We rent benchtop automation by the month to small factories, for picking, placing and screwdriving. Units come back knocked about, and we want a four-axis SCARA robot arm that we can repair ourselves.

1. Volume: 500 a year.
2. Reach 600 mm. It must also work 200 mm from its shoulder axis, over at least 240° round it. Vertical travel at least 130 mm, ending within 10 mm of the bench.
3. Load 2 kg at full pace, 5 kg at most. Speeds: shoulder 375°/s, elbow 588°/s, vertical 1,100 mm/s, tool 2,000°/s. Repeatability ±0.05 mm.
4. Our bench plates have four M8 threads on a 195 mm square, with 260 x 260 mm free. Our tools fit ISO 9409-1-63-4-M6.
5. It runs from control boxes that we hold in stock: four 220 V servo drives of up to 400 W, 5 V, and 24 V, of which one feed stays live after an emergency stop. One cable, at least 2.5 m long outside the arm, with one 42-pole plug.
6. Fifteen signal wires (15-pole D-sub) and two 4 mm air lines must run from the base to the outer arm.
7. Headroom under our guards is 850 mm, cables included. One technician lifts the arm: 25 kg at most, without the cable to the box.
8. Renters will run it into its end stops. A full-speed hit with 5 kg, at shoulder or elbow, should cost a cheap part and not the arm.
9. The load must not drop when power fails, and must be freed by hand after an emergency stop. Position must survive a year in store, unplugged.
10. Dry indoor use, 5 to 40 °C. No grease on the goods below.
11. Price to us: 3,500 euros for each arm, without control box. The maker is a precision machine shop. Tooling may cost 40,000 euros in all, and assembly is by two fitters with hand tools and a small press.

The designer's answer:

**What the load does to the joints**

1. I estimate the inner link at 5 kg, the outer arm at 9.1 kg and the lifting shaft at 0.8 kg. Stretched out with 5 kg, the shoulder carries 9.81 x (5 x 0.17 + 9.1 x 0.425 + 5.8 x 0.6) = 80 N m of tilt. With 2 kg the inertia about the shoulder is about 2.9 kg m², and about the elbow 0.42 kg m².

2. Only the tool shaft lifts. A column that raised the whole arm would lift about 20 kg, or 195 N, before it accelerates anything. The shaft and 5 kg weigh 57 N.

3. The links are 325 and 275 mm long. Against two of 300, the payload's inertia about the elbow falls by 16%. With the elbow at 150° the tool comes in to 163 mm.

**No backlash at 600 mm**

4. A planetary gearbox with 3 arcminutes of play would let the tool wander by 0.5 mm, so shoulder and elbow get strain wave reducers. I buy them as bare component sets and make the housings part of the joints, which serves the price.

5. Shoulder: a 400 W servo of 1.27 N m through 80:1 at 75% gives 76 N m, so the reducer's 63 N m is the rating. Its 137 N m peak brings the arm to full speed in about 0.14 s, not counting the motor's own inertia. A 200 W motor at three times its torque would give 115 N m. Elbow: 0.64 N m x 50 x 0.75 = 24 N m rated, 56 N m peak.

6. The elbow motor stands on the elbow. Moved to the shoulder with a belt, it would save 0.83 kg x 0.325² = 0.09 kg m², or 3%, and add belt stretch.

7. Shoulder and elbow each turn in one crossed roller bearing, 35 x 95 x 15. The tilt makes 2 x 80 / 0.066 = 2.4 kN, against a static rating of 22.3 kN.

**One shaft that lifts and turns**

8. A hollow 20 mm ball screw spline does both jobs. Its lead is 20 mm, and its two nuts are driven separately by 100 W motors. The lift belt, 28 to 48 teeth, gives 155 N rated.

9. The tool needs 12:1. In one step an 18-tooth pulley of 3 mm pitch would need a wheel 206 mm across, in an arm 126 mm wide. Two belts, 18 to 72 and 14 to 42 teeth, do it through an idler. At 8 N m the second belt pulls 239 N.

10. Both motors have brakes, since height is fixed only when both nuts are held. The lift brake holds 172 N against 57 N. The tool brake holds 3.8 N m against the 0.18 N m with which the load would screw itself down.

**Structure within the tooling money**

11. The base is sand cast in A356. From solid it would start as a block of some 20 kg. Link and frame are milled from 6061 plate: dies for them would eat the tooling money, which I spend on the ABS cover.

12. The inner link is pocketed from below and closed by a 2 mm lid. With the elbow bent the outer arm twists it with about 25 N m, which an open channel resists badly.

**Stops that renters may hit**

13. A hard stop would pass the blow to bearing and reducer, so soft S355 pins fold instead. The shoulder pin's 16 mm neck folds at 430 x 16³ / 6 / 13 = 22.6 kN. Counted as 22 kN, it takes 90 J over 4.1 mm. The swinging arm and load bring ½ x 4.0 x 6.55² = 86 J. The elbow's 12 mm neck folds at 7.3 kN and takes 35 J of 34 J. The 430 MPa is a mean between yield and tensile strength; S355 of this size is sure of only about 345 MPa at yield.

**Lines past two joints**

14. The motor shafts fill the reducers' centres, so the lines arch over the arm in a conduit of 28 mm bore. They fill a third of it. The conduit harness unplugs and is changed without solder.

15. Encoders are absolute, backed by two lithium cells on a rear hatch. Diodes let either cell be changed alone. A button on the arm puts the live 24 V feed on both brake coils; the user holds the shaft while pressing it. A relay, locked out while the drives feed the motors, must meanwhile short the windings of both the lift and the tool motor, so that a load let slip sinks slowly, at a speed to be worked out.

16. A shaft seal closes the elbow's grease room above its bearing.

**Making**

- Base: one core, drafted 1° outside and 1.5° inside; foot, top and rear machined.
- Housings, adapters, hubs, tool flange: turned, so that the seats that centre a reducer can be cut in one chucking.
- Link, frame, nut support, idler bracket: milled and anodised.
- Large pulleys: turned from toothed bar, with no gear cutting.
- Brackets and panels: laser cut, and bent where needed.
- Cover: moulded in one piece, in a mould that parts at the cover's rim, with four cemented lugs inside.
- Bought: motors, reducers, bearings, screw spline, belts, small pulleys, seals and fittings.

**Assembly and service**

1. Build link, shoulder housing, reducer and motor as one bench module and lower it into the base. Swing the link aside to reach the flange screws.
2. Set the frame on the link and build the elbow drive from above.
3. Add spline nut, idler, tool motor and belts, then the shaft with its nut support and the lift motor.
4. Fit bumpers, collars and tool flange, then the service bracket and harnesses.
5. Clamp the cable, close the rear panel and lower the cover.

Belts are tensioned on slotted plates. The reducers have no grease ports and are regreased at overhaul.

**Check against the brief**

- Volume: the processes suit 500 a year.
- Reach: met, 600 mm. At 200 mm radius the tool covers about 260°, using both elbow directions; the controller keeps out poses that would hit base or conduit.
- Travel: met in the open, 150 mm, ending 3 mm above the bench. Missed within 52 mm of the foot, where the controller stops the tool 30 mm up, and over the cable behind the base, where it stops 90 mm up. Do you need full depth there? Where the upper bumper ends the downward travel, the bare tool face is level with the bench, so the bench may take that blow. The upper collar and its circlip groove must sit lower on the shaft, by up to 7 mm, and the travel must end as much higher.
- Load: 5 kg on the tool's axis is held, by the sums above; 2 kg at full pace is to be tested.
- Speeds: met singly, on paper, at elbow, lift and tool, whose motors turn at 4,900 of 5,000, 5,660 of 6,000 and 4,000 of 6,000 rpm. The shoulder needs its motor's full 5,000 rpm; the torque left there, and at elbow and lift, has to be worked out from the motors' curves. Lift and tool at full speed together can ask 6,230 rpm of a 6,000 rpm lift motor, so the controller must then slow one. Do you need both at once?
- Repeatability: to be tested.
- Bench and tool faces: met by the foot, 225 x 222 mm, and by the tool flange's rim, threads, recess and pin hole. The rim is 80 mm across, as in the standard: 76 mm would hold the threads, but leave a tool that centres on the rim 2 mm loose all round. The keep-out zones at foot and cable allow for the full rim. Missed behind, where the cable gland reaches 18 mm past the free square, over 30 mm above the bench. Can your plates spare the gland that room?
- Control box and cable: met: motors of 400, 200, 100 and 100 W on the four drives, one 42-pole plug, and about 2.7 m outside against 2.5 m.
- Signals and air: missed as drawn. All the lines reach the outer arm, but the conduit may bend to about 55 mm radius there, where some 130 mm is wanted. It must be longer, by a length to be worked out: 100 mm more lifts the arch by about 50 mm. The harness is a wearing part, and its life is to be tested.
- Headroom: about 720 mm with the arch at its narrowest and the conduit as drawn; to be measured with the longer one, which may rise 130 mm more.
- Mass: the allowance is 19.5 kg, but my sum of pieces is nearer 22 kg before wiring. Either is under 25 kg; to be weighed.
- Crash: missed on paper, to be tested. The pins have only 3 to 5% in hand over the swinging arm, and may fall short if their steel is near its least yield. Motor rotor and reducer cam are not in that sum; at the shoulder they add roughly ½ x 0.00008 x 524² = 11 J, and at the elbow 5 J, so a pin may fold further than planned. The shoulder's 22 kN, with its tilt, exceeds the bearing's rating, so bearing and reducer are inspected after a full-speed hit. Without that extra the link stops only about 0.3 mm short of the conduit fitting; with it, the link may strike the fitting. The pin is cheap, but its joint must be taken apart to change it. Wider stop blocks must end both swings sooner, so that the pins can fold further, and the shoulder pins need longer necks, set deeper in the link, to spare the bearing. Both have to be worked out, for the weakest and the strongest steel allowed, and the elbow must keep the 142° that a radius of 200 mm takes.
- Power failure and release: holding is met by the brake sums; how far a moving load sinks while the brakes close is to be tested. Release is missed: the live feed frees the load, but until the relay's circuit is worked out, a load let slip drops unchecked.
- Storage: met; 2.6 Ah / 0.1 mA is about three years for each cell.
- Grease: missed as drawn, to be tested once covered. The elbow is sealed, but the lifting shaft is bare and greased. It needs a bellows down to the tool flange that can turn with the shaft; its folded length has to be worked out and may cost travel, of which 20 mm can be spared, less what the raised lower end takes.
- Temperature: to be tested.
- Price and tooling: not costed. Component-set reducers, stock motors, plate-milled arms and a single moulded piece serve them.
- Labour: hand tools and a small press should do; to be proved on the first arms.

The model that follows has none of the changes asked for above yet. Relay, stops, bellows and longer conduit hold up its release.

design.py (build123d, millimetres) builds the pieces and their assembly, and ends with product, the parts list, where each made piece names the folder of its shop programs. Its other words: bodies: what moves as one, the first standing still; joins: how the copies of a body hold; joints: a tree, each at 0 in the pose drawn; stops: copies that meet at the end of a range; couples: gears, screws, belts and cables; order: each copy with the way it comes from, and how far; show: about six seconds of the product at work; stands: false if it is held, hung or bolted down; mounted: what a wall, door or bench holds; beside: lies by the product; yearly: how many are made in a year; spec: the ratings, loads, sizes and flows of such a product; drives: what moves each axis; tools: tool points with their payload; unit: two parts of one bought reducer or screw; harnesses: wires and cables with their ends, holds and runs, cut to length. Part 1 of 4:

FILE: design.py
import functools
import math
from typing import NamedTuple

from build123d import *


UP, DOWN = (0, 0, 1), (0, 0, -1)
STANDING = (Align.CENTER, Align.CENTER, Align.MIN)
HANGING = (Align.CENTER, Align.CENTER, Align.MAX)
PITCH = {3: 0.5, 4: 0.7, 5: 0.8, 6: 1, 8: 1.25, 32: 1.5, 36: 1.5}  # ISO coarse threads, and the cable entries
CLEAR = {3: 3.4, 4: 4.5, 5: 5.5, 6: 6.6, 8: 9}  # ISO 273 medium
CLOSE_PLAY, PLAY, WIDE_PLAY = 0.01, 0.03, 0.1  # come off a spigot's diameter; the first (H7/h6) on what centres a reducer or bearing
LEAD_IN = 0.5


class Holes(NamedTuple):
    """Like holes that start at the points and run along way. kind: through, blind, tapped, tapped through or reamed."""
    name: str
    at: list
    way: tuple
    d: float
    depth: float
    kind: str = "through"
    counterbore: tuple = ()  # diameter, depth
    countersink: float = 0


def polar(r, angle):
    return r * math.cos(math.radians(angle)), r * math.sin(math.radians(angle))


def lean(height, angle):
    return height * math.tan(math.radians(angle))


def circle_of(count, d, z, first=0.0, x=0.0):
    return [(x + u, v, z) for u, v in (polar(d / 2, first + 360 * k / count) for k in range(count))]


def pairs(xs, y, z):
    return [(x, side * y, z) for x in xs for side in (-1, 1)]


# ---------------------------------------------------------------- axes
INNER, OUTER = 325, 275  # J1 to J2, J2 to the quill
J1_RANGE, J2_RANGE, STROKE, J4_RANGE = 132, 150, 150, 360
# Keep-out, set in the controller for the bare flange; a wider or longer tool widens and raises each zone by as much:
#   arm     past |J2| = 130, |J1 + J2| stays under 215, which clears base and conduit
#   foot    with the quill's axis within 52 of the foot, the tool face stays 30 above the table, over the table bolts
#   cable   behind the base, with the axis within 122 of the gland's, it stays 90 above the table, over gland, user lines and robot cable;
#           the cable is led out of reach in that lane, and slack that lies elsewhere on the bench gets the same floor for 62 to each side
J1_STOP = 133.5
J2_STOP, J2_CRUSH = 153, 5
OVERTRAVEL = 3  # from each end of the stroke to its bumper
J1_POSE, J2_POSE, J3_POSE, J4_POSE = -1, -9, 105, 30

# ---------------------------------------------------------------- base
BASE_REAR, BASE_FRONT, BASE_HALF, BASE_H = -147, 78, 86, 146
BASE_CHAMFER, BASE_DRAFT, CAST_FILLET = 8, 1, 3
BASE_WALL, BASE_REAR_WALL, BASE_CEILING, ROOM_DRAFT, ROOM_CORNER, ROOM_FILLET = 5, 8, 10, 1.5, 18, 6
FOOT_HALF, FOOT_T, FOOT_PITCH, FOOT_X = 111, 12, 195, -36
FOOT_DOWEL = 6
WINDOW_HALF, WINDOW_Z, WINDOW_R = 63, (30, 122), 10  # opening behind the rear panel
PANEL_T, PANEL_LAP = 2, 14
FLOOR_X, FLOOR_HALF, FLOOR_T, FLOOR_Z, FLOOR_R, FLOOR_GAP = (-142, 74), 91, 1.5, 5, 10, 0.5  # floor plate in its recess
CONDUIT_X, CONDUIT_D, CONDUIT_BORE = -117, 37.5, 28
ENTRY, ENTRY_HOLE = 32, 32.5  # EN 60423 M32 x 1.5, for the gland
CONDUIT_ENTRY, CONDUIT_HOLE = 36, 36.5  # M36 x 1.5, so that both fittings have the conduit's bore
GLAND_Z, CABLE_D = 57, 21
BASE_AIR, BASE_SOCKET = [(-36, 68), (-52, 54)], (46, 56)  # on the rear panel: across, up
PAD_X, PAD_Y, PAD_Z, PAD_R, PAD_SCREW_Z = (-124, -108), (23, 62), 108, 5, 115  # two pads under the ceiling, faced through the window and left unpainted
EARTH_Y, ARM_EARTH_AT = (-53, -41, 41, 53), (50, -50)  # earth screws in those pads, and on a bare spot of the arm frame
SITE_EARTH = (BASE_REAR, 40, 10.5)  # terminal for a second protective conductor, on a bare spot under the rear panel
LUG_T, LOCK_WASHER_T = 0.8, 0.8
BOARD_AT, BOARD, BOARD_T, BOARD_EDGE, STANDOFF = (-88, -50), (84, 46), 1.6, 5, 8
BRAKE_BOARD_AT, BRAKE_BOARD = (-94, 52), (64, 42)
CELL_D, CELL_L, CELL_PITCH = 14.5, 50.5, 15.5  # ER14505, IEC size AA
HOLDER, HOLDER_FLOOR, HOLDER_SCREW, HOLDER_LIP = (58, 32, 14), 2, 10, 0.4
HATCH, HATCH_T, HATCH_Z, HATCH_OPENING, HATCH_SCREW = (88, 43), 3, 101, (66, 35), 38.5  # the cells come out with it
PLUG_AT, PLUG_TURN = (320, -625), 50

# ---------------------------------------------------------------- J1 and J2 drives
BEARING_BORE, BEARING_OD, BEARING_W, BEARING_PITCH, ROLLER = 35, 95, 15, 66, 6  # crossed roller bearing
BEARING_INNER_CIRCLE, BEARING_OUTER_CIRCLE, BEARING_RELIEF = 45, 83, 72
SUNK_M4, SUNK_M5, SNUG_M5 = (7.6, 4.4), (9.5, 5.4), (9, 5.4)  # counterbores for ISO 4762
CONE_M3, CONE_M5, CONE_M3_HOLE = 6.72, 11.2, 4  # countersinks for ISO 10642, and the hole that leaves a land in sheet
HUB_D, HUB_T, HUB_STEP, HUB_PILOT, HUB_SPIGOT = 56, 10, 1, 3, 4
RING_SHIM_D = 52  # its edge stays inside the hub's lead-in, clear of the shaft seal's lip
HUB_DOWEL_R, HUB_DOWEL_IN = 10, 7  # clocks the hub's screws to the link's threads
LIP_SEAL_D, LIP_SEAL_W, LIP_SEAL_Z, LIP_LEAD_IN, SKIRT_D = 72, 8, 17, (3.6, 4), 70  # DIN 3760 A 56 x 72 x 8 on the elbow hub; the housing's skirt keeps the grease at the cup
CLAMP_RING_T = 2
SHIM = 0.1  # friction shims on the cup and on both faces of the inner ring, so that they hold three times the peak torque; HUB_T includes two
MOTOR_FACE, REGISTER_H, HEAD_ROOM = 30.5, 3, 5  # heights in a joint count from the circular spline's seat, toward the motor
WAVE_HUB_D, WAVE_HUB_L, WAVE_HUB_LIP = 22, 18, (25, 1)
OLDHAM_D, OLDHAM_Z, OLDHAM_DOG, OLDHAM_FLOAT = 32, (10, 15), (5, 2), 0.6  # the cam floats on its hub, and centres itself in the cup
SHOULDER_D, SHOULDER_H = 18, 4  # on the shafts of the 60 mm motors
SPACER_D, END_WASHER_D, END_WASHER_T = 20, 22, 2.5
SEAL_CORD, SEAL_GROOVE_W, SEAL_GROOVE_H, MOTOR_SEAL = 1.5, 2.1, 1.15, 54
MOTOR_KEY, PULLEY_KEY = (5, 16, 3, 2.3), (3, 14, 1.8, 1.4)  # DIN 6885 A: width, length, depth in shaft, depth in hub
MOTOR_KEY_Z, PULLEY_KEY_Z = 9.5, -15


class Reducer(NamedTuple):
    """A cup-type strain wave set, and the housing round it."""
    ratio: int
    od: float
    width: float
    circle: float
    screw: int
    teeth_d: float
    depth: float
    boss: float
    boss_t: float
    bore: float
    boss_circle: float
    case: float
    case_circle: float
    register: float
    room: float
    seal: float


J1_SET = Reducer(ratio=80, od=85, width=10, circle=75, screw=4, teeth_d=63.5, depth=21.8, boss=40, boss_t=6, bore=20, boss_circle=30,
                 case=116, case_circle=106, register=90, room=66, seal=94)  # size 25
J2_SET = Reducer(ratio=50, od=70, width=7.5, circle=62, screw=3, teeth_d=50.8, depth=21.3, boss=32, boss_t=5, bore=16, boss_circle=24,
                 case=100, case_circle=90, register=75, room=53, seal=79)  # size 20


class Servo(NamedTuple):
    """An AC servo motor. Each socket faces a side (1: +x, -1: -x) or the rear (0); columns: of the power socket."""
    side: float
    flange: float
    pilot: float
    circle: float
    screw: int
    screws: int
    shaft: float
    shaft_l: float
    body: float
    encoder: float
    columns: int
    power_side: int
    encoder_side: int
    brake: float = 0


J1_MOTOR = Servo(side=60, flange=7, pilot=50, circle=70, screw=5, screws=4, shaft=14, shaft_l=30, body=74, encoder=22, columns=2, power_side=1, encoder_side=1)
J2_MOTOR = J1_MOTOR._replace(body=56, columns=3, power_side=0, encoder_side=0)
J3_MOTOR = J4_MOTOR = Servo(side=40, flange=5, pilot=30, circle=46, screw=4, screws=2, shaft=8, shaft_l=25, body=55, encoder=20, columns=3, power_side=0, encoder_side=1, brake=34)
MOTOR_PILOT_H, SOCKET, REAR_SOCKET_Y = 3, 13, 18

# ---------------------------------------------------------------- shoulder flange and inner link
FLANGE_D, FLANGE_T, FLANGE_CIRCLE, FLANGE_SCREWS = 148, 10, 136, 16  # the screws come out past the link's round end
NECK_D, NECK_LIP, NECK_GAP = 104, 4, 1.5
LINK_Z, LINK_T, LINK_R, LINK_END = 163, 63, (62, 48), 309  # the round end stops short under the elbow
LINK_SEAT, LINK_BOSS_D, LINK_BOSS_H = 25, 58, 3  # faces for the bearings' inner rings
LINK_WALL, LINK_SKIN, LINK_POCKETS, POCKET_R = 5, 5, [(83, 138), (143, 198), (203, 258)], 11
LID_X, LID_T, LID_RIM, LID_GAP, LID_R, LID_SCREW_IN = 77, 2, 2, 0.3, 6.5, 7  # a plate in a rebate closes the link to a box
ELBOW_POCKET_X, ELBOW_POCKET_D, ELBOW_POCKET_H = 316, 72, 48
KIDNEYS, KIDNEY_R, KIDNEY_W, KIDNEY_ARC = 4, 41, 23, 48  # pockets round the shoulder boss
STOP_RADII, STOP_T = (57, 76), 6
STOP_DOWEL, STOP_DOWEL_R, STOP_DOWEL_PLAY = (8, 16), 65, 0.1  # two take the blow from the block into the flange; their play is in the block


class StopPin(NamedTuple):
    """A soft steel pin, so far from its joint's axis. Its shank is pressed into the link; its neck stands free in a relief, and ends so far proud of the link."""
    radius: float
    shank: float
    shank_l: float
    neck: float
    relief: float
    proud: float
    tip: float

    @property
    def sunk(self):
        return self.shank_l + self.relief

    @property
    def length(self):
        return self.sunk + self.proud

    @property
    def half_angle(self):
        return math.degrees(math.asin(self.tip / 2 / self.radius))


# A pin springs back from a knock at teaching speed. In a crash its neck folds at a steady force, 430 MPa x neck^3 / 6 / lever, which spares links and blocks; it is then changed.
# Shoulder: 22 kN on a lever of 13, over 4.1 mm, takes 90 J of 86. Elbow: 7.3 kN on a lever of 17, over 4.8 mm, takes 35 J of 34.
J1_PIN, J1_PIN_ANGLE = StopPin(radius=67, shank=18, shank_l=32, neck=16, relief=13, proud=6, tip=16), 10  # one to each side of the link's middle
J2_PIN = StopPin(radius=55.5, shank=14, shank_l=24, neck=12, relief=15, proud=12, tip=8)
PIN_PRESS, PIN_CONE, PIN_ROOM, PIN_DRIFT = 0.03, 1, 1, 6  # interference; step from shank to neck; the relief is so much wider than the shank; hole to drive it out
STOP_HALF = 180 - J1_STOP - J1_PIN_ANGLE - J1_PIN.half_angle
PIN_GROOVE_W, PIN_GROOVE_H, BUFFER_D, BUFFER_H = 11, 11, 10, 10  # the elbow's pin runs under the frame in a urethane sleeve
ELBOW_BLOCK_X, ELBOW_BLOCK_T, ELBOW_BLOCK_R, ELBOW_BLOCK_PLAY, ELBOW_SCREW_X = 65, 10, 4, 0.2, 57.5  # let into the frame, which backs it
ELBOW_STOP_HALF = 180 - J2_STOP - J2_PIN.half_angle
DOWEL_D, DOWEL_L, DOWEL_IN = 6, 16, 9  # under the nut support and the hubs
PIN_FIT = 0.02  # dowel holes are reamed so much under for a press, and over for a slip fit
J1_SEAT = LINK_Z + LINK_SEAT - SHIM - BEARING_W - HUB_T - J1_SET.depth

# ---------------------------------------------------------------- outer arm: x from J2, z from the frame's underside
ARM_GAP = 2
ARM_Z = LINK_Z + LINK_T + ARM_GAP
ARM_R, LEDGE, TAIL_X, TAIL_HALF, TAIL_CHAMFER = (63, 42), 35, -74, 32, 1.5
DECK, HOUSING_RECESS, COVER_PLAY = 38, 2, 0.5
FRAME_FLOOR, CHANNEL_X, CHANNEL_HALF, BAY_L, BAY_HALF, FRAME_POCKET_R = 8, (68, 238), 24, 57, 45.5, 9
RELIEFS, RELIEF_FROM, RELIEF_WALL, RELIEF_H, RELIEF_R = [(66, 102), (183, 213)], 28, 4, 22, 5.5  # pockets in its underside
J2_BEARING_TOP = LINK_BOSS_H - ARM_GAP + SHIM + BEARING_W
J2_SEAT = J2_BEARING_TOP + HUB_T + J2_SET.depth
COVER_TOP, COVER_WALL, COVER_DRAFT, COVER_EDGE = 254, 3, 1.5, 4.5
ROOF, ROOF_FALL = [(95, COVER_TOP), (150, 250), (200, 240), (245, 223), (280, 199), (325, 148)], 55
TURRET_TOP, TURRET_R, TURRET_DRAFT, TURRET_BLEND, TURRET_FOOT = 286, 24, 3, 10, 140
SLOT_HALF, SLOT_END, SLOT_R, SLOT_DRAFT = 26, 39, 6, 0.5  # the cover's opening for the service bracket
COVER_LUG, COVER_LUG_AT, INSERT = (11, 20, 12), (26, 88), (5, 8)  # cemented inside the rim, so far along each flank, and screwed from below
NOSE_SCREW_Z = 103  # holds the cover's nose to the nut support
SHEET, BEND_R = 2, 2
SERVICE_X, SERVICE_HALF, SERVICE_LIP = -55, 25.5, 16
SERVICE_TOP = COVER_TOP - COVER_WALL
SERVICE_WINGS, SERVICE_FRONT = [(-42, SERVICE_HALF), (-29, 43)], 60  # under the cover
ARM_CONDUIT_X, ARM_AIR, SIDE_SCREW = -14, (24, 14), (-26, 32)
BUTTON_Z, ARM_SOCKET_Z, LIP_SCREW = 185, 141, (15, 23)  # in the arm's rear panel
BULKHEAD, BULKHEAD_HOLE = 12, 12.2  # threads of the air fittings and the button
DSUB_CUT, DSUB_SCREWS, DSUB_FLANGE = (28.8, 11.4), 33.3, (39.2, 12.5, 1)  # IEC 60807-3 shell A, 15 poles, mounted from behind the panel
CLINCH_HOLE, STANDOFF_HOLE, WASHER_T = {3: 4.2, 4: 5.4, 5: 6.4}, 4.2, 0.8
FRONT_SCREW, COVER_HOLE = (52, 21), 5
PILLAR_AT, PILLAR_AF, PILLAR_STUD = (48, 35), 16, (8, 30)
PILLAR_L = SERVICE_TOP - SHEET - DECK
EYE_X, EYE_HALF, EYE_W, EYE_Y, EYE_HOLE, EYE_T, EYE_CORNER, EYE_SMALL_HOLE = (40, 93), 50, 18, 70, 11, 3, 6, (48, 43)

# ---------------------------------------------------------------- what holds the cables
CLIP_W, CLIP_T, CLIP_LINER, CLIP_WIDE, CLIP_BEND, CLIP_HOLE, CLIP_LEGS, CLIP_WASHER = 12, 0.8, 1.5, 14.4, 1.5, 5.3, 1.8, (10, 1)


class Clip(NamedTuple):
    """A rubber-lined P-clip. screw: from the bundle's axis; run and arc: of the rubber, along the leg and round the loop."""
    d: float
    screw: float
    run: float
    arc: float

    @property
    def height(self):
        """Of the bundle's axis over the face that the clip sits on."""
        return self.d / 2 + CLIP_LINER + CLIP_T


BIG_CLIP, SMALL_CLIP = Clip(d=20, screw=17.5, run=8, arc=299), Clip(d=10, screw=13, run=5.3, arc=285)  # washer and screw pass the loop
HARNESS_CLIP = BIG_CLIP._replace(d=18, run=7.5, arc=297)  # squeezes the conduit's bundle at each end
TIE_Z, TIE_FOOT, TIE_HALF, TIE_SCREW = 230, 17, 25, (10.5, 13)  # harness bracket under the arm's fitting
TIE_TONGUE, TIE_AT, TIE_EARTH_Y = 20, 12, -18
TIE_H = ARM_CONDUIT_X - HARNESS_CLIP.height - SERVICE_X - SHEET
TIE_BAR_X, TIE_BAR_HALF, TIE_BAR_SCREW, TIE_BAR_CLIP = (-6, 14), 34, 29, 16  # tie plate under the base's fitting
WRIST_TIE, WRIST_W, WRIST_EAR, WRIST_SCREW_Y, WRIST_EARTH_Z = (64, 179), 16, 22, -5, 232  # the service bracket's own tongue: its corner, and the ear for the clip
SHELF_L, SHELF_HALF, SHELF_GAP, SHELF_FOOT, SHELF_SCREW, SHELF_CLIP = 25, 34, (9, 22), 14, (9, 28), 17  # cable bracket, which straddles the gland's locknut

# ---------------------------------------------------------------- quill and its drives
QUILL_D, QUILL_BORE, QUILL_L, LEAD = 20, 14, 365, 20
QUILL_CLIP = (19, 1.2, 1.3)  # DIN 471 20, over the upper collar: groove, ring, slot
HELIX_FROM, GROOVE_R, GROOVE_DEPTH, TRACK_CIRCLE, QUILL_FLAT = 72, 1.7, 1, 22, (4, 32, 1)
NUT_D, NUT_CASE, NUT_CASE_H, NUT_FLANGE, NUT_FLANGE_T, NUT_CIRCLE = 38, 48, 25, 64, 6, 56
SPLINE_NUT_L, SPLINE_CIRCLE, SCREW_NUT_L, SCREW_CIRCLE, SCREW_NUT_Z = 59, 30, 45, 31, 80
SUPPORT_Z, LEG_X, LEG_Y, LEG_TOP, BRIDGE_X, BRIDGE_R = (96, 110), (165, 234), (27, 38.5), 92, 214, 37  # the bridge also centres the cover's nose
LEG_MID = sum(LEG_Y) / 2
LEG_SCREWS, LEG_DOWEL, LEG_SCREW_GRIP, LEG_FLARE = (175, 221), 200, 18, 3  # the legs open toward the spline pulley, as its belt does
PLATE_L, PLATE_T, PLATE_SLOTS, SLOT_TRAVEL = 44, 4, 14, 5  # motor plates
RISER_W, RISER_H = 12, 21
IDLER_PLATE, IDLER_SLOTS, IDLER_BOSS, IDLER_H, IDLER_CORNER = (48, 86, 8), (15, 37), 36, 34.5, 6
BALL_BORE, BALL_OD, BALL_W, BALL_INNER, BALL_SEAT, BALL_SPACER, BALL_SHOULDER = 10, 26, 8, 15, 2.6, 11, 21  # bearings 6000
BALL_D, BALL_CIRCLE = 4.8, 18
WAVE_WASHER = (21.4, 25.6, 0.3, 1.4)  # preloads them: bore, rim, sheet, height as fitted
SHAFT_CLIP, BORE_CLIP = (9.6, 1, 1.1), (27.2, 1.2, 1.3)  # DIN 471 10 and DIN 472 26: groove, ring, slot
BALL_Z = [FRAME_FLOOR + BALL_SEAT + WAVE_WASHER[3] + k * (BALL_W + BALL_SPACER) for k in (0, 1)]
IDLER_SHAFT_Z, IDLER_KEY_Z, IDLER_COLLAR, BALL_PRESS = (9.5, 67.5), 51, 14, 0.01
COLLAR_D, COLLAR_H, COLLAR_SCREW, SLIT = 40, 12, (14, 5.5), 1.6
UPPER_COLLAR_D, UPPER_COLLAR_SCREW = 36, (13, 5.5)  # passes through the turret
BUMPER_D, BUMPER_H, BUMPER_GRIP = 36, 6, 0.5
TOOL_D, TOOL_T, TOOL_HUB, TOOL_H, TOOL_FLOOR, TOOL_GAP = 80, 10, 48, 52, 10, 2
TOOL_CIRCLE, TOOL_RECESS, TOOL_PIN = 63, (40, 6), (6, 7)  # ISO 9409-1-63-4-M6: centring recess and pin hole H7, with their depths
TOOL_SCREW, TOOL_SCREW_Z, TOOL_SET_Z = (16, 8), (32, 45), 18
TOOL_CUT_Z, TOOL_SAW, TOOL_SAW_END = 24, 40, (29, 31)  # a cross cut frees the clamp from the tool face; the slit runs out with its saw
LOW_BUMPER_Z = -J3_POSE - OVERTRAVEL - BUMPER_H
TOP_BUMPER_Z = SCREW_NUT_Z + SCREW_NUT_L + STROKE - J3_POSE + OVERTRAVEL
TOOL_Z = LOW_BUMPER_Z - COLLAR_H - TOOL_GAP - TOOL_H
QUILL_CLIP_Z = TOP_BUMPER_Z + BUMPER_H + COLLAR_H

# belts and pulleys
PULLEY_FLANGE, PULLEY_ROOM, PULLEY_HUB, PULLEY_HUB_L = 1, 1, 18, 7.5
SPLINE_PULLEY_Z, SCREW_PULLEY_Z, PULLEY_BORE, WHEEL_W, WHEEL_DISH = (50, 68), (70, 84), 21, 12, (40, 5.5)


class Toothing(NamedTuple):
    """A round tooth of ISO 13050 type H. back and land: from the belt's pitch line; tooth and groove: radius and depth; tip: the radius at the groove's mouth."""
    pitch: int
    back: float
    land: float
    tooth: tuple
    groove: tuple
    tip: float

    def radius(self, teeth):
        return teeth * self.pitch / (2 * math.pi)

    def outside(self, teeth):
        return round(2 * (self.radius(teeth) - self.land), 2)


HTD_3M = Toothing(pitch=3, back=0.8, land=0.38, tooth=(0.86, 1.2), groove=(0.88, 1.28), tip=0.3)
HTD_5M = Toothing(pitch=5, back=1.17, land=0.57, tooth=(1.49, 2.06), groove=(1.52, 2.16), tip=0.48)


class Stage(NamedTuple):
    """One belt: teeth of the large pulley, the small one behind it and the belt; its width, and the height of its middle."""
    form: Toothing
    large: int
    small: int
    teeth: int
    width: float
    z: float

    @property
    def centres(self):
        step, c = self.form.radius(self.large - self.small), self.teeth * self.form.pitch / 2
        for _ in range(20):
            a = math.asin(step / c)
            c = ((self.teeth - (self.large + self.small) / 2) * self.form.pitch / 2 - step * a) / math.cos(a)
        return c

    @property
    def slant(self):
        return math.asin(self.form.radius(self.large - self.small) / self.centres)

    @property
    def height(self):
        """Of the small pulley, over its flanges."""
        return self.width + PULLEY_ROOM + 2 * PULLEY_FLANGE

    @property
    def foot(self):
        return self.z - self.height / 2

    @property
    def bar(self):
        """A round that holds the toothed bar of the large pulley."""
        return math.ceil(self.form.outside(self.large) + LEAD_IN)

    def first_tooth(self, turn):
        """Where along the belt its first tooth lies, with the large pulley turned so many degrees."""
        return (math.pi / 2 - self.slant - math.radians(turn)) * self.form.radius(self.large) % self.form.pitch

    def small_turn(self, turn):
        along = (self.first_tooth(turn) - self.centres * math.cos(self.slant)) % self.form.pitch
        return math.degrees(math.pi / 2 - self.slant - along / self.form.radius(self.small)) % (360 / self.small)


J3_BELT, J4_FIRST, J4_SECOND = Stage(HTD_3M, 48, 28, 96, 9, 77), Stage(HTD_3M, 72, 18, 84, 9, 44), Stage(HTD_5M, 42, 14, 85, 15, 59)
J3_MOTOR_X = OUTER - J3_BELT.centres
IDLER_X = OUTER - J4_SECOND.centres
J4_MOTOR_X = IDLER_X - J4_FIRST.centres
IDLER_TURN = J4_SECOND.small_turn(J4_POSE)

# ---------------------------------------------------------------- holes
FLOOR_SCREWS = pairs((FLOOR_X[0] + 7, FLOOR_X[1] - 6), FLOOR_HALF - FLOOR_R, FLOOR_Z)
PANEL_SCREWS = [(side * (WINDOW_HALF + PANEL_LAP / 2), z) for side in (-1, 1) for z in (WINDOW_Z[0], sum(WINDOW_Z) / 2, WINDOW_Z[1])]
BOARD_SCREWS, BRAKE_BOARD_SCREWS = ([(u * (x / 2 - BOARD_EDGE), v * (y / 2 - BOARD_EDGE)) for u in (-1, 1) for v in (-1, 1)] for x, y in (BOARD, BRAKE_BOARD))
STANDOFFS = [(x + u, y + v) for (x, y), holes in ((BOARD_AT, BOARD_SCREWS), (BRAKE_BOARD_AT, BRAKE_BOARD_SCREWS)) for u, v in holes]
TIE_BAR_SCREWS = pairs(PAD_X[:1], TIE_BAR_SCREW, PAD_SCREW_Z)
SHELF_SCREWS = [(side * SHELF_SCREW[1], GLAND_Z - BIG_CLIP.height + SHELF_SCREW[0]) for side in (-1, 1)]
EARTH_SCREWS = [(PAD_X[0], y, PAD_SCREW_Z) for y in EARTH_Y]
HOLDER_SCREWS = [(side * HOLDER_SCREW, 0) for side in (-1, 1)]  # between the cells, clear of both
FLANGE_PLACES = [p[:2] for p in circle_of(FLANGE_SCREWS, FLANGE_CIRCLE, 0, 180 - 360 / FLANGE_SCREWS)]
STOP_SCREWS, SUNK_SCREWS = FLANGE_PLACES[:3], FLANGE_PLACES[3:]  # the three at the rear also hold the stop block
LID_SCREWS = [p for x in (LINK_POCKETS[0][0], *[end + LINK_WALL / 2 for _, end in LINK_POCKETS], LINK_END)
              for p in pairs((x,), LINK_R[0] - (LINK_R[0] - LINK_R[1]) * x / LINK_END - LID_SCREW_IN, LID_T)]
STOP_DOWELS = [polar(STOP_DOWEL_R, 180 + side * 180 / FLANGE_SCREWS) for side in (-1, 1)]
J1_PINS = [polar(J1_PIN.radius, side * J1_PIN_ANGLE) for side in (-1, 1)]
FLANK = 90 - math.degrees(math.asin((ARM_R[0] - ARM_R[1]) / OUTER))  # the way the cover's straight sides face
COVER_LUGS = [Rot(0, 0, side * FLANK) * Pos(ARM_R[0] - COVER_WALL - lean(DECK + COVER_LUG[2] / 2 - LEDGE, COVER_DRAFT) - COVER_LUG[0] / 2, -side * along, DECK)
              for along in COVER_LUG_AT for side in (-1, 1)]
LUG_SCREWS = [(lug.position.X, lug.position.Y, 0) for lug in COVER_LUGS]
NOSE_SCREW = Plane((OUTER + ARM_R[1] - lean(NOSE_SCREW_Z - LEDGE, COVER_DRAFT), 0, NOSE_SCREW_Z), z_dir=(1, 0, lean(1, COVER_DRAFT)))
NOSE_WAY = tuple(-NOSE_SCREW.z_dir)
FLANGE_Z = J1_SEAT - BASE_H  # in the joint's own frame, which hangs upside down

BASE_HOLES = [
    Holes("table bolts", pairs((FOOT_X - FOOT_PITCH / 2, FOOT_X + FOOT_PITCH / 2), FOOT_PITCH / 2, 0), UP, CLEAR[8], FOOT_T),
    Holes("table dowels", pairs((FOOT_X,), FOOT_HALF - 10, 0), UP, FOOT_DOWEL, 7, "reamed"),
    Holes("floor screws", FLOOR_SCREWS, UP, 4, 8, "tapped"),
    Holes("flange screws", circle_of(FLANGE_SCREWS, FLANGE_CIRCLE, BASE_H), DOWN, 5, BASE_CEILING + ROOM_FILLET, "tapped"),
    Holes("conduit entry", [(CONDUIT_X, 0, BASE_H)], DOWN, CONDUIT_ENTRY, BASE_CEILING + 4, "tapped through"),
    Holes("panel screws", [(BASE_REAR, y, z) for y, z in PANEL_SCREWS], (1, 0, 0), 4, 9, "tapped"),
    Holes("site earth screw", [SITE_EARTH], (1, 0, 0), 4, 9, "tapped through"),
    Holes("earth and tie plate screws", EARTH_SCREWS + TIE_BAR_SCREWS, (1, 0, 0), 4, 10, "tapped")]
LINK_HOLES = [
    Holes("shoulder hub screws", circle_of(8, BEARING_INNER_CIRCLE, LINK_SEAT), UP, 4, 12, "tapped"),
    Holes("shoulder stop pins", [(x, y, J1_PIN.relief) for x, y in J1_PINS], UP, J1_PIN.shank, J1_PIN.shank_l, "reamed"),
    Holes("lid screws", LID_SCREWS, UP, 4, 10, "tapped"),
    Holes("shoulder dowel", [(HUB_DOWEL_R, 0, LINK_SEAT + HUB_SPIGOT + 1)], UP, DOWEL_D - PIN_FIT, DOWEL_IN, "reamed"),
    Holes("elbow dowel", [(INNER + HUB_DOWEL_R, 0, LINK_T + LINK_BOSS_H - HUB_SPIGOT - 1)], DOWN, DOWEL_D - PIN_FIT, DOWEL_IN, "reamed"),
    Holes("elbow hub screws", circle_of(8, BEARING_INNER_CIRCLE, LINK_T + LINK_BOSS_H, x=INNER), DOWN, 4, 12, "tapped"),
    Holes("stop pin", [(INNER - J2_PIN.radius, 0, LINK_T - J2_PIN.relief)], DOWN, J2_PIN.shank, J2_PIN.shank_l, "reamed"),
    Holes("drift hole", [(INNER - J2_PIN.radius, 0, LID_T)], UP, PIN_DRIFT, LINK_T - LID_T - J2_PIN.sunk)]
FRAME_HOLES = [
    Holes("bearing screws", circle_of(8, BEARING_OUTER_CIRCLE, J2_BEARING_TOP), UP, 4, 11, "tapped"),
    Holes("support screws", pairs(LEG_SCREWS, LEG_MID, 0), UP, CLEAR[5], DECK, counterbore=(SUNK_M5[0], DECK - LEG_SCREW_GRIP)),
    Holes("housing screws", circle_of(8, J2_SET.case_circle, DECK - HOUSING_RECESS, 22.5), DOWN, 4, 10, "tapped"),
    Holes("pillars", pairs(PILLAR_AT[:1], PILLAR_AT[1], DECK), DOWN, PILLAR_STUD[0], PILLAR_STUD[1] / 2 + 1, "tapped"),
    Holes("stop block screw", [(ELBOW_SCREW_X, 0, PIN_GROOVE_H)], UP, 5, 16.5, "tapped"),
    Holes("cover screws", LUG_SCREWS, UP, CLEAR[4], DECK, counterbore=(SUNK_M4[0], RELIEF_H)),
    Holes("earth screw", [(*ARM_EARTH_AT, DECK)], DOWN, 4, 11, "tapped"),
    Holes("riser screws", pairs((J4_MOTOR_X - PLATE_SLOTS, J4_MOTOR_X + PLATE_SLOTS), LEG_MID, DECK), DOWN, 4, 11, "tapped"),
    Holes("spline nut screws", circle_of(6, NUT_CIRCLE, DECK, 30, OUTER), DOWN, 4, 11, "tapped"),
    Holes("idler screws", pairs((IDLER_X - IDLER_SLOTS[0], IDLER_X + IDLER_SLOTS[0]), IDLER_SLOTS[1], 0), UP, 4, FRAME_FLOOR, "tapped through"),
    Holes("support dowels", pairs((LEG_DOWEL,), LEG_MID, DECK), DOWN, DOWEL_D - PIN_FIT, DOWEL_IN, "reamed"),
    Holes("service bracket screws", pairs((TAIL_X,), *LIP_SCREW), (1, 0, 0), 4, 9, "tapped")]
SUPPORT_HOLES = [
    Holes("foot screws", pairs(LEG_SCREWS, LEG_MID, DECK), UP, 5, 14, "tapped"),
    Holes("dowels", pairs((LEG_DOWEL,), LEG_MID, DECK), UP, DOWEL_D + PIN_FIT, DOWEL_IN, "reamed"),
    Holes("motor plate screws", pairs((J3_MOTOR_X - PLATE_SLOTS, J3_MOTOR_X + PLATE_SLOTS), LEG_MID, LEG_TOP), DOWN, 4, 13, "tapped"),
    Holes("cover screw", [tuple(NOSE_SCREW.offset(-COVER_WALL).origin)], NOSE_WAY, 4, 8.5, "tapped"),
    Holes("screw nut screws", circle_of(6, NUT_CIRCLE, SUPPORT_Z[1], 30, OUTER), DOWN, 4, SUPPORT_Z[1] - SUPPORT_Z[0], "tapped through")]
J2_HOUSING_FOOT, J2_SKIRT_END = DECK - HOUSING_RECESS - J2_SEAT, -J2_SET.depth
J1_HOUSING_HOLES = [
    Holes("circular spline screws", circle_of(12, J1_SET.circle, 0), DOWN, 4, 11, "tapped"),
    Holes("adapter screws", circle_of(8, J1_SET.case_circle, J1_SET.width + REGISTER_H, 22.5), DOWN, 4, 9, "tapped"),
    Holes("bearing screws", circle_of(8, BEARING_OUTER_CIRCLE, -J1_SET.depth - HUB_T), UP, 4, 11, "tapped"),
    Holes("flange screws", [(x, y, FLANGE_Z - FLANGE_T) for x, y in SUNK_SCREWS], UP, CLEAR[5], FLANGE_T, counterbore=SNUG_M5),
    Holes("stop block dowels", [(x, y, FLANGE_Z - FLANGE_T) for x, y in STOP_DOWELS], UP, STOP_DOWEL[0] - PIN_FIT, FLANGE_T + 1, "reamed"),
    Holes("stop block screws", [(x, y, FLANGE_Z - FLANGE_T) for x, y in STOP_SCREWS], UP, CLEAR[5], FLANGE_T)]
J2_HOUSING_HOLES = [
    Holes("circular spline screws", circle_of(12, J2_SET.circle, 0), DOWN, 3, 10, "tapped"),
    Holes("adapter screws", circle_of(8, J2_SET.case_circle, J2_SET.width + REGISTER_H, 22.5), DOWN, CLEAR[4], J2_SET.width + REGISTER_H - J2_HOUSING_FOOT)]
STOP_HOLES = [Holes("screws", [(x, y, STOP_T) for x, y in STOP_SCREWS], DOWN, CLEAR[5], STOP_T, countersink=CONE_M5),
              Holes("dowels", [(x, y, STOP_T) for x, y in STOP_DOWELS], DOWN, STOP_DOWEL[0] + STOP_DOWEL_PLAY, STOP_T + 1, "reamed")]
ELBOW_BLOCK_HOLES = [Holes("screw", [(ELBOW_SCREW_X, 0, 0)], UP, CLEAR[5], ELBOW_BLOCK_T, countersink=CONE_M5)]
J1_PIN_HOLES = [Holes("puller thread", [(0, 0, J1_PIN.length)], DOWN, 8, 9, "tapped")]
COVER_LUG_HOLES = [Holes("insert", [(0, 0, 0)], UP, INSERT[0], COVER_LUG[2])]
NOSE_HOLES = [Holes("nose screw", [tuple(NOSE_SCREW.origin)], NOSE_WAY, COVER_HOLE, COVER_WALL + 1)]
PLATE_HOLES = [Holes("motor screws", circle_of(J4_MOTOR.screws, J4_MOTOR.circle, PLATE_T, 45), DOWN, 4, PLATE_T, "tapped through")]
RISER_HOLES = [Holes("screws", [(side * PLATE_SLOTS, 0, RISER_H) for side in (-1, 1)], DOWN, CLEAR[4], RISER_H)]
PILLAR_HOLES = [Holes("foot", [(0, 0, 0)], UP, PILLAR_STUD[0], PILLAR_STUD[1] / 2 + 3, "tapped"), Holes("head", [(0, 0, PILLAR_L)], DOWN, 3, 11, "tapped")]
SPLINE_PULLEY_HOLES = [Holes("screws", circle_of(4, SPLINE_CIRCLE, SPLINE_PULLEY_Z[1]), DOWN, CLEAR[4], SPLINE_PULLEY_Z[1] - SPLINE_NUT_L, counterbore=SUNK_M4)]
SCREW_PULLEY_HOLES = [Holes("screws", circle_of(4, SCREW_CIRCLE, SCREW_PULLEY_Z[0]), UP, CLEAR[4], SCREW_NUT_Z - SCREW_PULLEY_Z[0], counterbore=SUNK_M4)]
PANEL_HOLES = [Holes("hatch screws", [(side * HATCH_SCREW, HATCH_Z, PANEL_T) for side in (-1, 1)], DOWN, 3, PANEL_T, "tapped through")]
HATCH_HOLES = [Holes("holder screws", [(x, y, HATCH_T) for x, y in HOLDER_SCREWS], DOWN, 3, HATCH_T, "tapped through")]
SERVICE_HOLES = [Holes("pillar screws", pairs(PILLAR_AT[:1], PILLAR_AT[1], SERVICE_TOP), DOWN, CONE_M3_HOLE, SHEET, countersink=CONE_M3),
                 Holes("harness bracket screws", pairs((SERVICE_X,), TIE_SCREW[1], TIE_Z + TIE_SCREW[0]), (1, 0, 0), CONE_M3_HOLE, SHEET, countersink=CONE_M3)]
IDLER_SHAFT_HOLES = [Holes("end screw", [(0, 0, IDLER_SHAFT_Z[1])], DOWN, 5, 10.5, "tapped")]
HUB_END = -HUB_T - BEARING_W - HUB_SPIGOT


def hub_holes(gear):
    return [Holes("bearing screws", circle_of(8, BEARING_INNER_CIRCLE, 0), DOWN, CLEAR[4], HUB_T, counterbore=(SUNK_M4[0], SUNK_M4[1] + HUB_STEP)),
            Holes("cup screws", circle_of(8, gear.boss_circle, -SHIM, 22.5), DOWN, gear.screw, gear.screw + 3, "tapped"),
            Holes("dowel", [(HUB_DOWEL_R, 0, HUB_END)], UP, DOWEL_D + WIDE_PLAY, HUB_DOWEL_IN, "blind")]


def adapter_holes(gear):
    return [Holes("housing screws", circle_of(8, gear.case_circle, MOTOR_FACE, 22.5), DOWN, CLEAR[4], MOTOR_FACE - gear.width - REGISTER_H),
            Holes("motor screws", circle_of(4, J1_MOTOR.circle, MOTOR_FACE, 45), DOWN, 5, 10, "tapped")]


def clamp_holes(d, screw, sunk, place, heights):
    """Screws across the slit of a round clamp: sunk on the near side, tapped on the far one."""
    x, seat = place
    return [Holes("clamp screws", [(x, d / 2, z) for z in heights], (0, -1, 0), CLEAR[screw], d / 2, "blind", (sunk, d / 2 - seat)),
            Holes("clamp threads", [(x, 0, z) for z in heights], (0, -1, 0), screw, math.sqrt((d / 2) ** 2 - (x - screw / 2) ** 2), "tapped through")]


COLLAR_HOLES = clamp_holes(COLLAR_D, 4, SUNK_M4[0], COLLAR_SCREW, (COLLAR_H / 2,))
UPPER_COLLAR_HOLES = clamp_holes(UPPER_COLLAR_D, 3, 6, UPPER_COLLAR_SCREW, (COLLAR_H / 2,))
TOOL_HOLES = [
    *clamp_holes(TOOL_HUB, 5, 9, TOOL_SCREW, TOOL_SCREW_Z),
    Holes("tool screws", circle_of(4, TOOL_CIRCLE, 0, 45), UP, 6, TOOL_T, "tapped through"),
    Holes("tool pin", [(0, TOOL_CIRCLE / 2, 0)], UP, *TOOL_PIN, "reamed"),
    Holes("set screw", [(-TOOL_HUB / 2, 0, TOOL_SET_Z)], (1, 0, 0), 5, (TOOL_HUB - QUILL_D) / 2 + 0.5, "tapped through")]


# ---------------------------------------------------------------- turned profiles: diameter, height and, if broken, the corner's chamfer
def gear_seats(gear):
    """The bores for the adapter's spigot and the circular spline, from the motor's side inward."""
    top = gear.width + REGISTER_H
    return [(gear.register, top, LEAD_IN), (gear.register, gear.width), (gear.od, gear.width, LEAD_IN), (gear.od, 0), (gear.room, 0, LEAD_IN)]


def adapter_profile(gear):
    face, nose, hollow, roof = gear.width + REGISTER_H, gear.width + LEAD_IN, gear.circle + 2 * gear.screw + 1, gear.width + HEAD_ROOM
    return [(hollow, nose), (gear.register - CLOSE_PLAY, nose, LEAD_IN), (gear.register - CLOSE_PLAY, face), (gear.case - 1, face, LEAD_IN), (gear.case - 1, MOTOR_FACE, LEAD_IN),
            (J1_MOTOR.pilot, MOTOR_FACE, LEAD_IN), (J1_MOTOR.pilot, roof, LEAD_IN), (hollow, roof)]


def hub_profile(gear):
    return [(0, HUB_END), (BEARING_BORE - CLOSE_PLAY, HUB_END, LEAD_IN), (BEARING_BORE - CLOSE_PLAY, SHIM - HUB_T), (HUB_D - LIP_LEAD_IN[0], SHIM - HUB_T), (HUB_D, LIP_LEAD_IN[1] - HUB_T),
            (HUB_D, -HUB_STEP, LEAD_IN), (gear.boss, -HUB_STEP), (gear.boss, -SHIM), (gear.bore - PLAY, -SHIM), (gear.bore - PLAY, HUB_PILOT, LEAD_IN), (0, HUB_PILOT)]


def pin_profile(pin):
    shank, step = pin.shank + PIN_PRESS, pin.length - BUFFER_H
    tip = [(pin.neck, step - PIN_CONE), (pin.tip, step)] * (pin.tip < pin.neck)
    return [(0, 0), (shank, 0, 1), (shank, pin.shank_l), (pin.neck, pin.shank_l + PIN_CONE), *tip, (pin.tip, pin.length, LEAD_IN), (0, pin.length)]


def ring_profile(bore, d, height, edge=0.3):
    return [(bore, 0, edge), (d, 0, edge), (d, height, edge), (bore, height, edge)]


J1_BEARING_SEAT = -J1_SET.depth - HUB_T
J1_HOUSING = [
    (BEARING_OD, J1_BEARING_SEAT - NECK_LIP, LEAD_IN), (NECK_D, J1_BEARING_SEAT - NECK_LIP, LEAD_IN), (NECK_D, FLANGE_Z - FLANGE_T), (FLANGE_D, FLANGE_Z - FLANGE_T, LEAD_IN),
    (FLANGE_D, FLANGE_Z, LEAD_IN), (J1_SET.case - WIDE_PLAY, FLANGE_Z), (J1_SET.case - WIDE_PLAY, J1_SET.width + REGISTER_H, 1), *gear_seats(J1_SET),
    (J1_SET.room, J1_BEARING_SEAT + 1), (BEARING_RELIEF, J1_BEARING_SEAT + 1), (BEARING_RELIEF, J1_BEARING_SEAT), (BEARING_OD, J1_BEARING_SEAT)]
J2_HOUSING = [(J2_SET.room, J2_SKIRT_END, LEAD_IN), (SKIRT_D - 0.2, J2_SKIRT_END, LEAD_IN), (SKIRT_D - 0.2, J2_HOUSING_FOOT), (J2_SET.case - CLOSE_PLAY, J2_HOUSING_FOOT, LEAD_IN),
              (J2_SET.case - CLOSE_PLAY, J2_SET.width + REGISTER_H, LEAD_IN), *gear_seats(J2_SET)]
SHAFT_SPACER = ring_profile(J1_MOTOR.shaft + 0.2, SPACER_D, MOTOR_FACE - SHOULDER_H - WAVE_HUB_L)
END_WASHER = ring_profile(CLEAR[5], END_WASHER_D, END_WASHER_T, 0)
IDLER_SPACER = ring_profile(BALL_BORE + 0.2, IDLER_COLLAR, BALL_SPACER)
COLLAR = ring_profile(QUILL_D, COLLAR_D, COLLAR_H, LEAD_IN)
UPPER_COLLAR = ring_profile(QUILL_D, UPPER_COLLAR_D, COLLAR_H, LEAD_IN)
WHEEL_Z = (J4_SECOND.foot - WHEEL_W, J4_SECOND.foot)
WHEEL_SEAT = WHEEL_Z[0] + WHEEL_DISH[1]
IDLER_SHAFT = [(0, IDLER_SHAFT_Z[0]), (BALL_BORE + BALL_PRESS, IDLER_SHAFT_Z[0], LEAD_IN), (BALL_BORE + BALL_PRESS, BALL_Z[1] + BALL_W), (IDLER_COLLAR, BALL_Z[1] + BALL_W, 0.3),
               (IDLER_COLLAR, WHEEL_SEAT, 0.3), (BALL_BORE - CLOSE_PLAY, WHEEL_SEAT), (BALL_BORE - CLOSE_PLAY, IDLER_SHAFT_Z[1], LEAD_IN), (0, IDLER_SHAFT_Z[1])]
IDLER_WHEEL = [(BALL_BORE, WHEEL_SEAT, 0.3), (WHEEL_DISH[0], WHEEL_SEAT), (WHEEL_DISH[0], WHEEL_Z[0], LEAD_IN), *[(J4_FIRST.bar, z) for z in WHEEL_Z], (BALL_BORE, WHEEL_Z[1], 0.3)]
SPLINE_PULLEY = [(NUT_D, SPLINE_PULLEY_Z[0], LEAD_IN), *[(J4_SECOND.bar, z) for z in SPLINE_PULLEY_Z], (PULLEY_BORE, SPLINE_PULLEY_Z[1]),
                 (PULLEY_BORE, SPLINE_NUT_L), (NUT_D, SPLINE_NUT_L)]
SCREW_PULLEY = [(PULLEY_BORE, SCREW_PULLEY_Z[0]), *[(J3_BELT.bar, z) for z in SCREW_PULLEY_Z], (NUT_D, SCREW_PULLEY_Z[1], LEAD_IN),
                (NUT_D, SCREW_NUT_Z), (PULLEY_BORE, SCREW_NUT_Z)]
TOOL_FLANGE = [(TOOL_RECESS[0], 0, LEAD_IN), (TOOL_D, 0, LEAD_IN), (TOOL_D, TOOL_T, LEAD_IN), (TOOL_HUB, TOOL_T), (TOOL_HUB, TOOL_H, 1), (QUILL_D, TOOL_H, LEAD_IN),
               (QUILL_D, TOOL_FLOOR), (QUILL_BORE, TOOL_FLOOR), (QUILL_BORE, TOOL_RECESS[1]), TOOL_RECESS]


# ================================================================ shared features
def corners(profile):
    """A turned profile as radius and height, with its chamfers worked out."""
    points, out = [Vector(p[0] / 2, p[1]) for p in profile], []
    for k, p in enumerate(profile):
        if len(p) > 2 and p[2]:
            out += [points[k] + (points[j % len(points)] - points[k]).normalized() * p[2] for j in (k - 1, k + 1)]
        else:
            out.append(points[k])
    return [(p.X, p.Y) for p in out]


def section(profile):
    with BuildSketch(Plane.XZ) as half:
        with BuildLine():
            Polyline(*corners(profile), close=True)
        make_face()
    return half.sketch


def drill_depth(holes):
    """Diameter of the drill, and how deep its full diameter goes in a blind hole."""
    if holes.kind.startswith("tapped"):
        return holes.d - PITCH[holes.d], holes.depth + 3 * PITCH[holes.d]
    return (holes.d - 0.2, holes.depth + 1) if holes.kind == "reamed" else (holes.d, holes.depth)


def drilling(holes):
    """What one of these holes takes away, downward from z = 0."""
    profile = [(0, 0), (holes.d, 0)]
    if holes.counterbore:
        profile = [(0, 0), (holes.counterbore[0], 0), (holes.counterbore[0], -holes.counterbore[1]), (holes.d, -holes.counterbore[1])]
    if holes.countersink:
        profile = [(0, 0), (holes.countersink, 0), (holes.d, (holes.d - holes.countersink) / 2)]
    profile.append((holes.d, -holes.depth))
    if holes.kind.endswith("through"):
        profile.append((0, -holes.depth))
    else:
        d, depth = drill_depth(holes)
        profile += [(d, -holes.depth), (d, -depth)] * (d < holes.d) + [(0, -depth - d / 2 / math.tan(math.radians(70)))]
    with BuildPart() as hole:
        revolve(section(profile), Axis.Z)
    return hole.part


def drill(*sets):
    """Cuts these holes into the part that is being built."""
    for holes in sets:
        one = drilling(holes)
        add([Plane(at, z_dir=-Vector(holes.way)).location * one for at in holes.at], mode=Mode.SUBTRACT)


def threads(sets):
    return [{"male": False, "d": h.d, "pitch": PITCH[h.d], "from": list(at), "to": list(Vector(at) + Vector(h.way) * h.depth)}
            for h in sets if h.kind.startswith("tapped") for at in h.at]

def lobe(length, radii, z=0.0, inset=0.0):
    """A link's outline: two circles and their tangents."""
    r0, r1 = radii[0] - inset, radii[1] - inset
    slant = 90 - math.degrees(math.asin((r0 - r1) / length))
    (x0, y0), (x1, y1) = polar(r0, slant), polar(r1, slant)
    with BuildSketch(Plane.XY.offset(z)) as outline:
        with BuildLine():
            Line((x0, -y0), (length + x1, -y1))
            ThreePointArc((length + x1, -y1), (length + r1, 0), (length + x1, y1))
            Line((length + x1, y1), (x0, y0))
            ThreePointArc((x0, y0), (-r0, 0), (x0, -y0))
        make_face()
    return outline.sketch


def oblong(xs, half, z=0.0, radius=0.0):
    """A rectangle from x to x, symmetric in y."""
    with BuildSketch(Plane.XY.offset(z)) as outline:
        with Locations((sum(xs) / 2, 0)):
            Rectangle(xs[1] - xs[0], 2 * half)
        if radius:
            fillet(outline.vertices(), radius)
    return outline.sketch


def hexagon(across, z=0.0):
    with BuildSketch(Plane.XY.offset(z)) as outline:
        RegularPolygon(across / 2, 6, major_radius=False)
    return outline.sketch


def mouths(part, *bores):
    """The round edges of these diameters at these heights."""
    return [e for e in part.edges().filter_by(GeomType.CIRCLE) for d, z in bores if abs(e.radius - d / 2) < 0.001 and abs(e.arc_center.Z - z) < 0.001]


def bent(middle):
    """The side view of a strip of sheet whose middle runs through these corners."""
    with BuildSketch(Plane.XZ) as side:
        with BuildLine():
            FilletPolyline(*middle, radius=BEND_R + SHEET / 2)
        trace(line_width=SHEET)
    return side.sketch


def dsub_opening():
    """Upright, and open to the holes of its jack screws."""
    with BuildSketch() as opening:
        RectangleRounded(*DSUB_CUT, 2, rotation=90)
        SlotCenterToCenter(DSUB_SCREWS, 3.2, rotation=90)
    return opening.sketch


# ================================================================ base
def base_body(rear=BASE_REAR - 2 * CAST_FILLET, low=0.0, top=BASE_H):
    """The casting's outside; the pattern has stock on its rear, bottom and top."""
    def outline(half, z, inset=0.0):
        draft = lean(z, BASE_DRAFT)
        return oblong((rear + draft, BASE_FRONT - draft), half - draft - inset, z)
    with BuildPart() as body:
        edge = BASE_H - BASE_CHAMFER
        loft([outline(BASE_HALF, FOOT_T), outline(BASE_HALF, edge), outline(BASE_HALF, top, top - edge)], ruled=True)
        loft([outline(FOOT_HALF, low), outline(FOOT_HALF, FOOT_T)], ruled=True)
        fillet([e for e in body.edges().filter_by_position(Axis.Z, FOOT_T, FOOT_T) if e.length > FOOT_HALF and abs(e.center().Y) < BASE_HALF], CAST_FILLET)
    return body.part


def base_room(low=0.0):
    def outline(z):
        draft = lean(z, ROOM_DRAFT)
        return oblong((BASE_REAR + BASE_REAR_WALL + draft, BASE_FRONT - BASE_WALL - draft), BASE_HALF - BASE_WALL - draft, z)
    with BuildPart() as room:
        loft([outline(low), outline(BASE_H - BASE_CEILING)], ruled=True)
        fillet(room.edges().group_by(Axis.Z)[1], ROOM_CORNER)
        fillet(room.edges().group_by(Axis.Z)[-1], ROOM_FILLET)
        for side in (-1, 1):
            pad = [oblong((BASE_REAR, PAD_X[1] + lean(h, ROOM_DRAFT)), (PAD_Y[1] - PAD_Y[0]) / 2 + lean(h, ROOM_DRAFT), PAD_Z + h, PAD_R) for h in (0, BASE_H - PAD_Z)]
            loft([Pos(0, side * sum(PAD_Y) / 2) * face for face in pad], ruled=True, mode=Mode.SUBTRACT)
            fillet(room.edges(Select.NEW), CAST_FILLET)
    return room.part


def floor_recess():
    return oblong((FLOOR_X[0] - FLOOR_GAP, FLOOR_X[1] + FLOOR_GAP), FLOOR_HALF + FLOOR_GAP, radius=FLOOR_R + FLOOR_GAP)


def rear_window(grow=0.0):
    with BuildSketch() as window:
        with Locations((0, sum(WINDOW_Z) / 2)):
            RectangleRounded(2 * (WINDOW_HALF + grow), WINDOW_Z[1] - WINDOW_Z[0] + 2 * grow, WINDOW_R)
    return window.sketch


REAR_FACE = Plane((BASE_REAR, 0, 0), x_dir=(0, -1, 0), z_dir=(-1, 0, 0))


def make_base():
    with BuildPart() as base:
        add(base_body())
        split(bisect_by=REAR_FACE, keep=Keep.BOTTOM)
        add(base_room(), mode=Mode.SUBTRACT)
        extrude(floor_recess(), FLOOR_Z, UP, mode=Mode.SUBTRACT)
        extrude(REAR_FACE * rear_window(), PAD_X[0] - BASE_REAR, (1, 0, 0), mode=Mode.SUBTRACT)
        with Locations((0, 0, BASE_H)):
            Hole(J1_SET.case / 2, BASE_CEILING + 1)
        chamfer(mouths(base.part, (J1_SET.case, BASE_H)), LEAD_IN)
        drill(*BASE_HOLES)
    return base.part


def make_rear_panel():
    with BuildPart() as panel:
        with BuildSketch():
            add(rear_window(PANEL_LAP))
            with Locations(*PANEL_SCREWS):
                Circle(CLEAR[4] / 2, mode=Mode.SUBTRACT)
            with Locations((0, GLAND_Z)):
                Circle(ENTRY_HOLE / 2, mode=Mode.SUBTRACT)
            with Locations(*SHELF_SCREWS):
                Circle(CLEAR[3] / 2, mode=Mode.SUBTRACT)
            with Locations(*BASE_AIR):
                Circle(BULKHEAD_HOLE / 2, mode=Mode.SUBTRACT)
            with Locations(BASE_SOCKET):
                add(dsub_opening(), mode=Mode.SUBTRACT)
            with Locations((0, HATCH_Z)):
                RectangleRounded(*HATCH_OPENING, 2, mode=Mode.SUBTRACT)
        extrude(amount=PANEL_T)
        drill(*PANEL_HOLES)
    return panel.part


def make_battery_hatch():
    with BuildPart() as hatch:
        with BuildSketch():
            RectangleRounded(*HATCH, 4)
            with GridLocations(2 * HATCH_SCREW, 0, 2, 1):
                Circle(CLEAR[3] / 2, mode=Mode.SUBTRACT)
        extrude(amount=HATCH_T)
        drill(*HATCH_HOLES)
    return hatch.part


def make_floor_plate():
    with BuildPart() as plate:
        with BuildSketch():
            add(oblong(FLOOR_X, FLOOR_HALF, radius=FLOOR_R))
            for points, d in (([p[:2] for p in FLOOR_SCREWS], CLEAR[4]), (STANDOFFS, STANDOFF_HOLE)):
                with Locations(*points):
                    Circle(d / 2, mode=Mode.SUBTRACT)
        extrude(amount=FLOOR_T)
    return plate.part


TIE_PATH = [(-TIE_FOOT, SHEET / 2), (0, SHEET / 2), (0, TIE_H - SHEET / 2), (TIE_TONGUE, TIE_H - SHEET / 2)]


def tie_outline(stretch=0.0):
    """The harness bracket, seen square to its foot; stretch: what the web adds to it in the flat."""
    with BuildSketch() as outline:
        add(oblong((-TIE_FOOT, stretch + TIE_TONGUE), TIE_HALF, radius=SHEET))
        for points, screw in ((pairs((-TIE_SCREW[0],), TIE_SCREW[1], 0), 3), ([(stretch + TIE_AT, TIE_EARTH_Y)], 4), ([(stretch + TIE_AT, HARNESS_CLIP.screw)], 5)):
            with Locations(*points):
                Circle(CLINCH_HOLE[screw] / 2, mode=Mode.SUBTRACT)
    return outline.sketch


def make_harness_bracket():
    with BuildPart() as bracket:
        extrude(bent(TIE_PATH), TIE_HALF, both=True)
        extrude(tie_outline(), TIE_H, UP, mode=Mode.INTERSECT)
    return bracket.part


def make_tie_plate():
    with BuildPart() as plate:
        with BuildSketch():
            add(oblong(TIE_BAR_X, TIE_BAR_HALF, radius=SHEET))
            with Locations((sum(TIE_BAR_X) / 2, TIE_BAR_CLIP)):
                Circle(CLINCH_HOLE[5] / 2, mode=Mode.SUBTRACT)
            with Locations(*pairs((0,), TIE_BAR_SCREW, 0)):
                Circle(CLEAR[4] / 2, mode=Mode.SUBTRACT)
        extrude(amount=SHEET)
    return plate.part


SHELF_PATH = [(SHELF_L, -SHEET / 2), (SHEET / 2, -SHEET / 2), (SHEET / 2, SHELF_FOOT)]


def shelf_outline(start=-SHELF_FOOT):
    """The cable bracket from above; start: where its two feet end in the flat."""
    with BuildSketch() as outline:
        add(oblong((start, SHELF_L), SHELF_HALF))
        add(oblong((start, SHELF_GAP[0]), SHELF_GAP[1]), mode=Mode.SUBTRACT)
        fillet(outline.vertices(), SHEET)
        with Locations((SHELF_CLIP, -BIG_CLIP.screw)):
            Circle(CLINCH_HOLE[5] / 2, mode=Mode.SUBTRACT)
    return outline.sketch


def make_cable_bracket():
    with BuildPart() as bracket:
        extrude(bent(SHELF_PATH), SHELF_HALF, both=True)
        extrude(shelf_outline(), SHELF_FOOT, both=True, mode=Mode.INTERSECT)
        fillet(bracket.edges().filter_by(Axis.X).group_by(Axis.Z)[-1], SHEET)
        with BuildSketch(Plane.YZ):
            with Locations(*[(side * SHELF_SCREW[1], SHELF_SCREW[0]) for side in (-1, 1)]):
                Circle(CLINCH_HOLE[3] / 2)
        extrude(amount=SHEET, mode=Mode.SUBTRACT)
    return bracket.part


def bare_board(size, holes):
    with BuildPart() as board:
        with BuildSketch():
            Rectangle(*size)
            with Locations(*holes):
                Circle(3.2 / 2, mode=Mode.SUBTRACT)
        extrude(amount=BOARD_T)
    return board.part


def make_battery_board():
    return bare_board(BOARD, BOARD_SCREWS)


def make_brake_board():
    return bare_board(BRAKE_BOARD, BRAKE_BOARD_SCREWS)


# ================================================================ shoulder and elbow
def seal_groove(seal, z):
    with BuildSketch(Plane.XY.offset(z)) as groove:
        Circle((seal + SEAL_CORD + SEAL_GROOVE_W) / 2)
        Circle((seal + SEAL_CORD - SEAL_GROOVE_W) / 2, mode=Mode.SUBTRACT)
    return groove.sketch


def make_j1_housing():
    with BuildPart() as housing:
        revolve(section(J1_HOUSING), Axis.Z)
        extrude(seal_groove(J1_SET.seal, J1_SET.width + REGISTER_H), SEAL_GROOVE_H, DOWN, mode=Mode.SUBTRACT)
        drill(*J1_HOUSING_HOLES)
    return housing.part
